Makers of gallium nitride chips grow their layers on sapphire wafers in rotating-disc reactors. They need a wafer carrier (susceptor): a consumable disc that holds a batch over the heater, spins it under the process gas and passes heat to it evenly. We expect to sell 1,500 a year.

Wafers are 100 ±0.25 mm across, 0.65 mm thick and 20 g, with edges bevelled 0.15 mm and one 32 mm flat. Every place is filled in each run. The carrier meets hydrogen, nitrogen, ammonia and metal-organic vapour, and vacuum down to 0.1 mbar. It must not shed dust.

The reactor fixes two interfaces:
- The spindle ends in a keyless cone, 22 mm at its wide end, narrowing at 12° a side over 9 mm to its tip. The carrier's underside must lie 3.5 to 4.5 mm below the wide end.
- The loader's fork lifts from below, bearing between diameters of 456 and 462 mm. It needs 10 mm of height between there and the underside.

We are a maker of high-temperature reactor parts, with grinding, sintering, milling, brazing, turning, furnaces and coating in house, and suppliers of metals, ceramics, carbon and quartz.

| Item | Target or limit |
|---|---|
| Wafers a run | 14 |
| Diameter, hot | 470 mm at most (chamber liner) |
| Thickness | 18 mm at most (gate valve) |
| Mass, loaded | 5.5 kg at most |
| Speed | 1,200 rpm, reached in 120 s without slip |
| Balance, empty | ISO 21940 G6.3 |
| Wafer face | 0 to 0.5 mm below the carrier's |
| Contact on wafer's back | within 3 mm of its edge |
| Temperature spread across a wafer | 5 °C at most |
| Temperature | 1,200 °C in growth, 1,350 °C in cleaning |
| Life | 200 runs |

# The design

**What the disc has to survive**

At 1,200 rpm a 20 g wafer pulls outward with 0.32 N for each millimetre from the axis. Near the rim that is over 50 N on a loose, brittle disc. Sapphire also grows more than most materials that survive 1,350 °C. So three problems lead the work: fitting fourteen wafers inside 470 mm, hanging the disc steadily on a short cone, and holding each wafer without gripping it.

Mass settles the material early. The disc comes to about 2,500 cm³. In solid silicon carbide at 3.2 g/cm³ that is 8 kg, far over the limit. Isostatic graphite at 1.83 g/cm³ gives 4.6 kg and spreads heat well, but bare graphite sheds dust and hot ammonia attacks it. I therefore choose a purified graphite core with 0.1 mm of vapour-deposited silicon carbide on every face. The grade must expand in step with the skin, about 4.2 against 4.5 millionths per kelvin, or the skin will crack. All sizes below are of the core unless I say "coated".

**Fourteen circles in a disc**

Each pocket is 101 mm across at the lip. I compare ring layouts at the same narrowest web. Eleven outside and three inside need an outer radius of about 182 mm. At the 470 mm limit that leaves under 3 mm to the rim, most of it lost to the rim's rounding. Nine and five need about 189 mm, and the pockets run past the rim. Ten and four fit, with the outer ring on a 348 mm circle and 8 mm from lip to rim on a 465 mm disc.

I set the inner four as a cross almost in line with the ring. Exactly in line, one circle for all four leaves a web of 0.8 mm at best. So the pair that faces outer pockets goes on 144 mm and the other on 148 mm. Turning the cross by 4° raises the narrowest web, measured below the lips' chamfers, from 0.87 to 1.17 mm of graphite, or 1.37 mm coated. Pockets still lie in opposite pairs, so the layout is balanced by itself.

That narrow web takes the push of an inner wafer, 72 × 0.32 = 23 N. If only 5 mm of its length carries this, 0.6 mm above the floor, bending is 23 × 0.6 / (5 × 1.17² / 6) = 12 MPa. The graphite takes about 60 MPa.

**Hanging on a cone**

The cone has no key, so friction must drive the disc. A blind socket keeps the spindle's tip out of the process gas, which a through hole would not. The socket is 14 mm deep: 4 mm of lead-in at 30° a side, then the taper. Coated, it leaves 0.9 mm over the tip, so the taper alone sets the height. A 2 mm roof remains, which makes the disc 16 mm thick. Each further millimetre adds 0.3 kg; at the 18 mm limit the mass allowance would be used up.

Could a short bearing band do? The disc can roll off the cone if the band is shorter than its mean diameter times tan 12°, or 20.1 × 0.213 = 4.3 mm. I use the whole taper, about 9 mm.

It also matters which end bears first. At the narrow end, the lines of force meet the axis about 11 mm above the underside. The loaded disc's centre of gravity is at 8.2 mm, so it hangs. At the wide end they would meet below 2 mm, and it would be top-heavy. I therefore tolerance two gauge circles, H6 at the wide end and h6 at the narrow, so that the taper can only open.

For the drive, the inertia is about 0.13 kg m². Reaching 1,200 rpm in 120 s takes 0.14 N m, and I allow 0.025 for gas drag. With a loaded weight of 49 N, friction of 0.2 and a 9.1 mm radius, the cone holds 0.2 × 49 × 0.0091 / (sin 12° + 0.2 cos 12°) = 0.22 N m as set down. It slips only if friction falls below about 0.12.

The fork lifts under a 4.5 mm flange that overhangs the 453 mm base by 6 mm. After 1 mm radii, the flat runs from 455 to 463 mm in diameter. The base's wall stops the disc sliding off the fork. That leaves 0.5 mm of play each way to its corner radius and 1.4 mm to the wall itself, and the lead-in catches the tip from about 4 mm off.

**A wafer that grows, bows and pushes outward**

At 1,200 °C a wafer gains about 0.45 mm on its pocket. The largest, 100.25 mm, then needs 100.70 mm. A play of 0.5 mm would jam it, so the coated pocket is 100.8 mm.

The wafer slides out until it meets the wall. A plain upright wall would give nothing to keep the edge down, so I undercut it by 8°. An outer wafer's 56 N then gives 56 × tan 8° = 8 N downward. The lip gets only a 0.1 mm chamfer, because a 1 mm radius like that on the turned edges would remove the whole wall above the wafer's seat.

For the seat, a continuous ledge lapping the wafer by 1 mm would touch it over some 310 mm² and heat its edge by contact. Nine small tabs touch about 15 mm². They stand 30° apart on the outer side, where the wall presses down, and wider apart inward. The wafer's flat goes toward the axis, in the 60° space between two tabs. The smallest wafer, slid fully out, still laps the inner tabs by about 0.3 mm.

The tabs hold the wafer 0.1 mm off the floor, and heat crosses that film of gas. I estimate that the hot wafer dishes by 0.05 mm. Over a level floor its middle would have half the gap of its edge, so the floor sinks 0.05 mm to a flat middle 40 mm across.

**Cutting the core, then growing the skin**

At 1,500 a year, cutting from solid suits this shape. Graphite is bought as round billet and sawn into slices. A lathe turns underside, step, rim and socket in one chucking, so they run true to the taper, and then the top.

A three-axis mill cuts all pockets from one side and one zero. The 2 mm blends beside the tabs admit a 3 mm cutter, and a dovetail cutter makes the undercut. Everything is cut dry, since coolant would soak into the pores.

The core is balanced on its taper to G2.5 by skimming the underside near the edge, then purified with halogen gas and coated. Coating takes two runs with the supports moved, so that no support mark stays bare. Turned edges have 1 mm radii, the top rim 2 mm and the pocket roots 0.4 mm (0.3 mm behind the tabs), to keep the skin whole. Nothing is cut afterwards: a disc outside its limits is scrapped.

There is nothing to assemble and no part is bought in. The finished disc is gauged on a master cone, checked for pinholes and balance, washed and bagged.

**Check against the brief**

- Wafers: met, 14.
- Diameter, hot: met. It is 465.2 mm coated and grows about 2.6 mm by 1,350 °C, to 467.8 mm; the limit is 470.
- Thickness: met, 16.2 mm coated, of 18 allowed.
- Loaded mass: met. Core 4.57, skin 0.12 and wafers 0.28 make 4.97 kg, against 5.5.
- Spindle and fork: met. The underside lies 4.1 mm below the cone's wide end (3.5 to 4.5), and the fork has 11.5 mm of height (10 needed).
- Speed without slip: to be tested; the friction is assumed.
- Balance G6.3: to be tested on every coated disc. The limit is about 235 g mm.
- Wafer face: met, 0.25 mm below the carrier's, and 0.33 mm in the middle of a hot, bowed wafer on the deepest tabs, within the 0 to 0.5 mm asked.
- Contact on the back: met, about 1.6 mm from the edge at most, where 3 is allowed.
- Temperature spread: to be tested.
- 1,200 and 1,350 °C, the process gases, vacuum down to 0.1 mbar, freedom from dust, and 200 runs: to be tested. One pinhole or chip ends a disc's life.

Some weak spots stay open. The gas gap depends on floors held within ±0.01 mm of their own tabs, which the first article must prove. The gap is open at the wafer's edge, so process gas can reach the back; trial runs must show what it leaves there. The largest wafer has only about 0.1 mm of play left at the lip when hot, so the chosen grade's expansion must be measured before release. The narrowest web is not the widest possible: all four inner pockets on a 145.3 mm circle, turned 9°, would leave about 1.6 mm of graphite. If friction on the cone rises to 0.5, lifting the disc off takes about 20 N more than its weight as set down, and up to about 66 N more once vibration has settled it. We have yet to ask the buyer whether the loader can pull that without jolting the wafers.

design.py (build123d, millimetres) builds the pieces and their assembly, and ends with product, the parts list, where each made piece names the folder of its shop programs. Its other words: bodies: what moves as one, the first standing still; order: each copy with the way it comes from, and how far; show: about six seconds of the product at work; stands: false if it is held, hung or bolted down; spins: how it spins; part_of: the larger machine; carries: the load of its use; yearly: how many are made in a year; spec: the ratings, loads, sizes and flows of such a product; tolerances: datums, sizes and fits that matter, by piece.

FILE: design.py
"""SiC-coated graphite susceptor for fourteen 100 mm wafers, for a rotating-disc MOCVD reactor."""
from math import cos, radians, tan

from build123d import *


# All sizes are those of the graphite core; the SiC skin grows on every face.
SKIN = 0.1  # even within 10%

# Disc: the loader's fork lifts it under the flange, round the narrower base.
DISC_D = 465
THICKNESS = 16
FLANGE_T = 4.5
STEP_Z = THICKNESS - FLANGE_T
BASE_D = 453
RIM_R = 2
EDGE_R = 1  # the other turned corners, where a sharp one would crack the skin
CORE_BALANCE, COATED_BALANCE = "G2.5", "G6.3"  # ISO 21940, on the taper: 90 and 235 g mm at full speed

# Socket for the reactor's spindle cone, which centres and levels the disc and drives it by friction.
# The taper is too long for the disc to roll off it, and its middle lies above the centre of gravity.
SPINDLE_D = 22  # the cone, and so the coated socket, at the taper's wide end
SOCKET_ANGLE = 12  # a side, steep enough for the loader to lift it off
SOCKET_D = SPINDLE_D + 2 * SKIN / cos(radians(SOCKET_ANGLE))
SOCKET_DEPTH = 14  # coated, it leaves 0.9 over the spindle's tip
LEAD_DEPTH = 4
LEAD_ANGLE = 30  # a side
WIDE_GAUGE_Z, NARROW_GAUGE_Z = 4.5, 12.5  # the two circles that fix the taper's size and angle

# Wafer pocket 100, for sapphire wafers of 100 +-0.25 x 0.65 with bevelled edges: 100.8 across when coated.
WAFER_D = 100
WAFER_PLAY = 0.8  # the wafer gains 0.45 on its pocket at 1200 C
POCKET_D = WAFER_D + WAFER_PLAY + 2 * SKIN  # at the lip
POCKET_DEPTH = 0.9  # to the tops of the tabs
SEAT_Z = THICKNESS - POCKET_DEPTH
UNDERCUT = 8  # degrees; the wall holds the spinning wafer's edge down
POCKET_CHAMFER = 0.1
ROOT_R = 0.4  # 0.3 when coated; it keeps the skin whole at the foot of the loaded wall

# The wafer stands on nine tabs, with gas under all the rest of its back.
# They lie close on the outer side, where the wall presses it down; its flat faces the disc's axis, between two tabs.
TAB_ANGLES = (-150, -90, -60, -30, 0, 30, 60, 90, 150)  # from the outward direction
TAB_REACH = 1.5
TAB_NOSE_R = 1
TAB_BLEND_R = 2  # into the wall
TAB_HEIGHT = 0.1  # the gas gap
TAB_ROOT_R = 0.3  # from its top into the wall
TAB_FOOT_R = 0.2  # left round its foot by the cutter and not drawn
FLOOR_DEPTH = POCKET_DEPTH + TAB_HEIGHT

# The floor sinks to a flat middle, so that the gap stays even under the hot, bowed wafer.
DISH_D = 97
DISH_FLAT_D = 40
DISH_DEPTH = 0.05

# Ten pockets in a ring and four in a cross; the pair that faces outer pockets is drawn in to clear them.
OUTER_COUNT = 10
OUTER_PCD = 348
NEAR_PAIR_PCD = 144
FAR_PAIR_PCD = 148
CROSS_ANGLE = 4
POCKETS = [  # each with its x pointing outward
    *PolarLocations(OUTER_PCD / 2, OUTER_COUNT),
    *PolarLocations(NEAR_PAIR_PCD / 2, 2, CROSS_ANGLE),
    *PolarLocations(FAR_PAIR_PCD / 2, 2, CROSS_ANGLE + 90),
]

POSE = Location((0, 0, 0), (0, 0, -85))
POSED_POCKETS = [(POSE * place).position for place in POCKETS]


def socket_r(z):
    """Radius of the socket's taper at height z."""
    return SOCKET_D / 2 - (z - LEAD_DEPTH) * tan(radians(SOCKET_ANGLE))


def in_each_pocket(x, depth):
    """The point x outward of each pocket's centre, at that depth under the top face."""
    return [list((place * Pos(x, 0, THICKNESS - depth)).position) for place in POCKETS]


def disc_section():
    """Half section of the turned disc: x is the radius, y the height."""
    mouth_r = SOCKET_D / 2 + LEAD_DEPTH * tan(radians(LEAD_ANGLE))
    with BuildSketch() as section:
        Polygon(
            (0, SOCKET_DEPTH), (socket_r(SOCKET_DEPTH), SOCKET_DEPTH), (SOCKET_D / 2, LEAD_DEPTH), (mouth_r, 0),
            (BASE_D / 2, 0), (BASE_D / 2, STEP_Z), (DISC_D / 2, STEP_Z),
            (DISC_D / 2, THICKNESS), (0, THICKNESS),
            align=None,
        )
        fillet([v for v in section.vertices() if v.X > 0 and v.Y < THICKNESS], EDGE_R)
        fillet(section.vertices().group_by(Axis.X)[-1].sort_by(Axis.Y)[-1], RIM_R)
    return section.sketch


def wall_section(depth, root_r):
    """Half section of a pocket down to that depth: chamfered lip, undercut wall and rounded root."""
    foot = (POCKET_D / 2 + (depth - POCKET_CHAMFER) * tan(radians(UNDERCUT)), -depth)
    with BuildSketch() as section:
        Polygon(
            (0, -depth), foot, (POCKET_D / 2, -POCKET_CHAMFER), (POCKET_D / 2 + POCKET_CHAMFER, 0), (0, 0),
            align=None,
        )
        fillet(section.vertices().sort_by_distance(foot)[0], root_r)
    return section.sketch


def floor_outline(diameter):
    """Plan of a pocket's floor out to that diameter; it runs round the tabs."""
    with BuildSketch() as outline:
        Circle(diameter / 2)
        for angle in TAB_ANGLES:
            with PolarLocations(POCKET_D / 2 - TAB_REACH + TAB_NOSE_R, 1, angle):
                Circle(TAB_NOSE_R, mode=Mode.SUBTRACT)
        fillet(outline.vertices(), TAB_BLEND_R)
    return outline.sketch


def pocket():
    """The room of one wafer pocket, with its mouth at z = 0."""
    to_floor, to_tabs = wall_section(FLOOR_DEPTH, ROOT_R), wall_section(POCKET_DEPTH, TAB_ROOT_R)
    outline, bottom = floor_outline(POCKET_D + 2 * POCKET_CHAMFER), -FLOOR_DEPTH - DISH_DEPTH
    with BuildPart() as room:
        # Down to the floor between the tabs
        with BuildSketch(Plane.XZ):
            add(to_floor)
            Polygon((0, bottom), (DISH_FLAT_D / 2, bottom), (DISH_D / 2, -FLOOR_DEPTH), (0, -FLOOR_DEPTH), align=None)
        revolve(axis=Axis.Z)
        extrude(outline, amount=THICKNESS, both=True, mode=Mode.INTERSECT)
        # Down to the tops of the tabs all round
        with BuildSketch(Plane.XZ):
            add(to_tabs)
        revolve(axis=Axis.Z)
    return room.part


def make_susceptor():
    section, room = disc_section(), pocket()
    with BuildPart() as susceptor:
        with BuildSketch(Plane.XZ):
            add(section)
        revolve(axis=Axis.Z)
        with Locations((0, 0, THICKNESS)), Locations(*POCKETS):
            add(room, mode=Mode.SUBTRACT)
    return susceptor.part


if __name__ == "__main__":
    assembly = Compound(children=[
        POSE * make_susceptor(),  # Susceptor-1
    ])

product = {
    "name": "SiC-coated graphite susceptor for 14 wafers of 100 mm",
    "yearly": 1500,
    "part_of": "MOCVD reactor",
    "stands": False,  # it hangs by its socket on the reactor's spindle
    # The grade is purified isostatic graphite that expands in step with SiC
    "pieces": {"Susceptor": {"folder": "susceptor", "material": "graphite", "finish": "#5e5e60 matt silicon carbide"}},
    "bodies": {"susceptor": ["Susceptor-1"]},
    "spins": {"axis": [0, 0, 1], "at": [0, 0, NARROW_GAUGE_Z]},
    "order": [{"put": ["Susceptor-1"]}],
    "show": [{"move": {"spin": 720}, "seconds": 6, "steady": True}],
    "carries": [{"on": ["Susceptor-1"], "newtons": 3}],  # fourteen sapphire wafers of 20 g
    "tolerances": {"Susceptor": {
        "general": "ISO 2768-fH",
        "datums": [[socket_r(NARROW_GAUGE_Z), 0, NARROW_GAUGE_Z], [0, 0, THICKNESS]],  # A the taper, B the top face
        "features": [
            # The taper may only open, by 0.09 degrees a side at most: it bears first at its narrow end, and the disc hangs.
            # Coated, it must still do so on a master cone, and sit within 0.1 of its height.
            *[{"at": [0, 0, z], "d": 2 * socket_r(z), "size": band, "ra": 0.8}
              for z, band in ((WIDE_GAUGE_Z, "H6"), (NARROW_GAUGE_Z, "h6"))],
            # Rim, base and both faces run true to the taper.
            {"at": [DISC_D / 2, 0, THICKNESS - FLANGE_T / 2], "size": "js8", "position": 0.07},
            {"at": [BASE_D / 2, 0, STEP_Z / 2], "size": "js8", "position": 0.07},
            *[{"at": [BASE_D / 2 - RIM_R, 0, z], "place": 0.04} for z in (0, THICKNESS)],
            # Each pocket's lip, and the tops of its tabs from the top face.
            *[{"at": p, "d": POCKET_D, "size": "H9"} for p in in_each_pocket(0, POCKET_CHAMFER)],
            *[{"at": p, "place": 0.03, "ra": 1.6} for p in in_each_pocket(WAFER_D / 2, POCKET_DEPTH)],
            # The gas gap: the edge and the middle of each floor, from the tabs of that same pocket.
            *[{"at": p, "place": 0.01, "ra": 1.6}
              for p in in_each_pocket(-WAFER_D / 2, FLOOR_DEPTH) + in_each_pocket(0, FLOOR_DEPTH + DISH_DEPTH)],
        ],
    }},
    "spec": {
        "size": [DISC_D, DISC_D, THICKNESS], "grams": 4700,  # size of the core, mass with the skin
        "wafer": WAFER_D, "rpm": 1200, "balance": COATED_BALANCE,
        "mbar": 0.1,  # pumped down; growth runs at 100 to 700
        "range_c": [20, 1200], "celsius": [20, 1200], "bake_c": 1350,
        "vacuum": ["Susceptor-1"],  # it lies wholly inside the chamber and bears no pressure
        "wetted": ["Susceptor-1"], "meets": ["H2", "N2", "NH3", "trimethylgallium"],
        # At full speed each wafer presses outward on its pocket's wall: 0.32 N for each mm from the axis.
        "loads": [
            {"on": "Susceptor-1", "newtons": round(0.32 * p.length), "way": list(p.normalized()),
             "at": list(p + p.normalized() * POCKET_D / 2 + Vector(0, 0, THICKNESS - POCKET_CHAMFER))}
            for p in POSED_POCKETS
        ],
        "mates": [
            ["Susceptor-1", "spindle taper socket", [0, 0, 0], [0, 0, -1]],
            ["Susceptor-1", "loader fork step", [0, 0, STEP_Z], [0, 0, -1]],
            # one pocket of each opposite pair
            *[["Susceptor-1", f"wafer pocket {WAFER_D}", [p.X, p.Y, SEAT_Z], [0, 0, 1]] for p in POSED_POCKETS[::2]],
        ],
    },
}
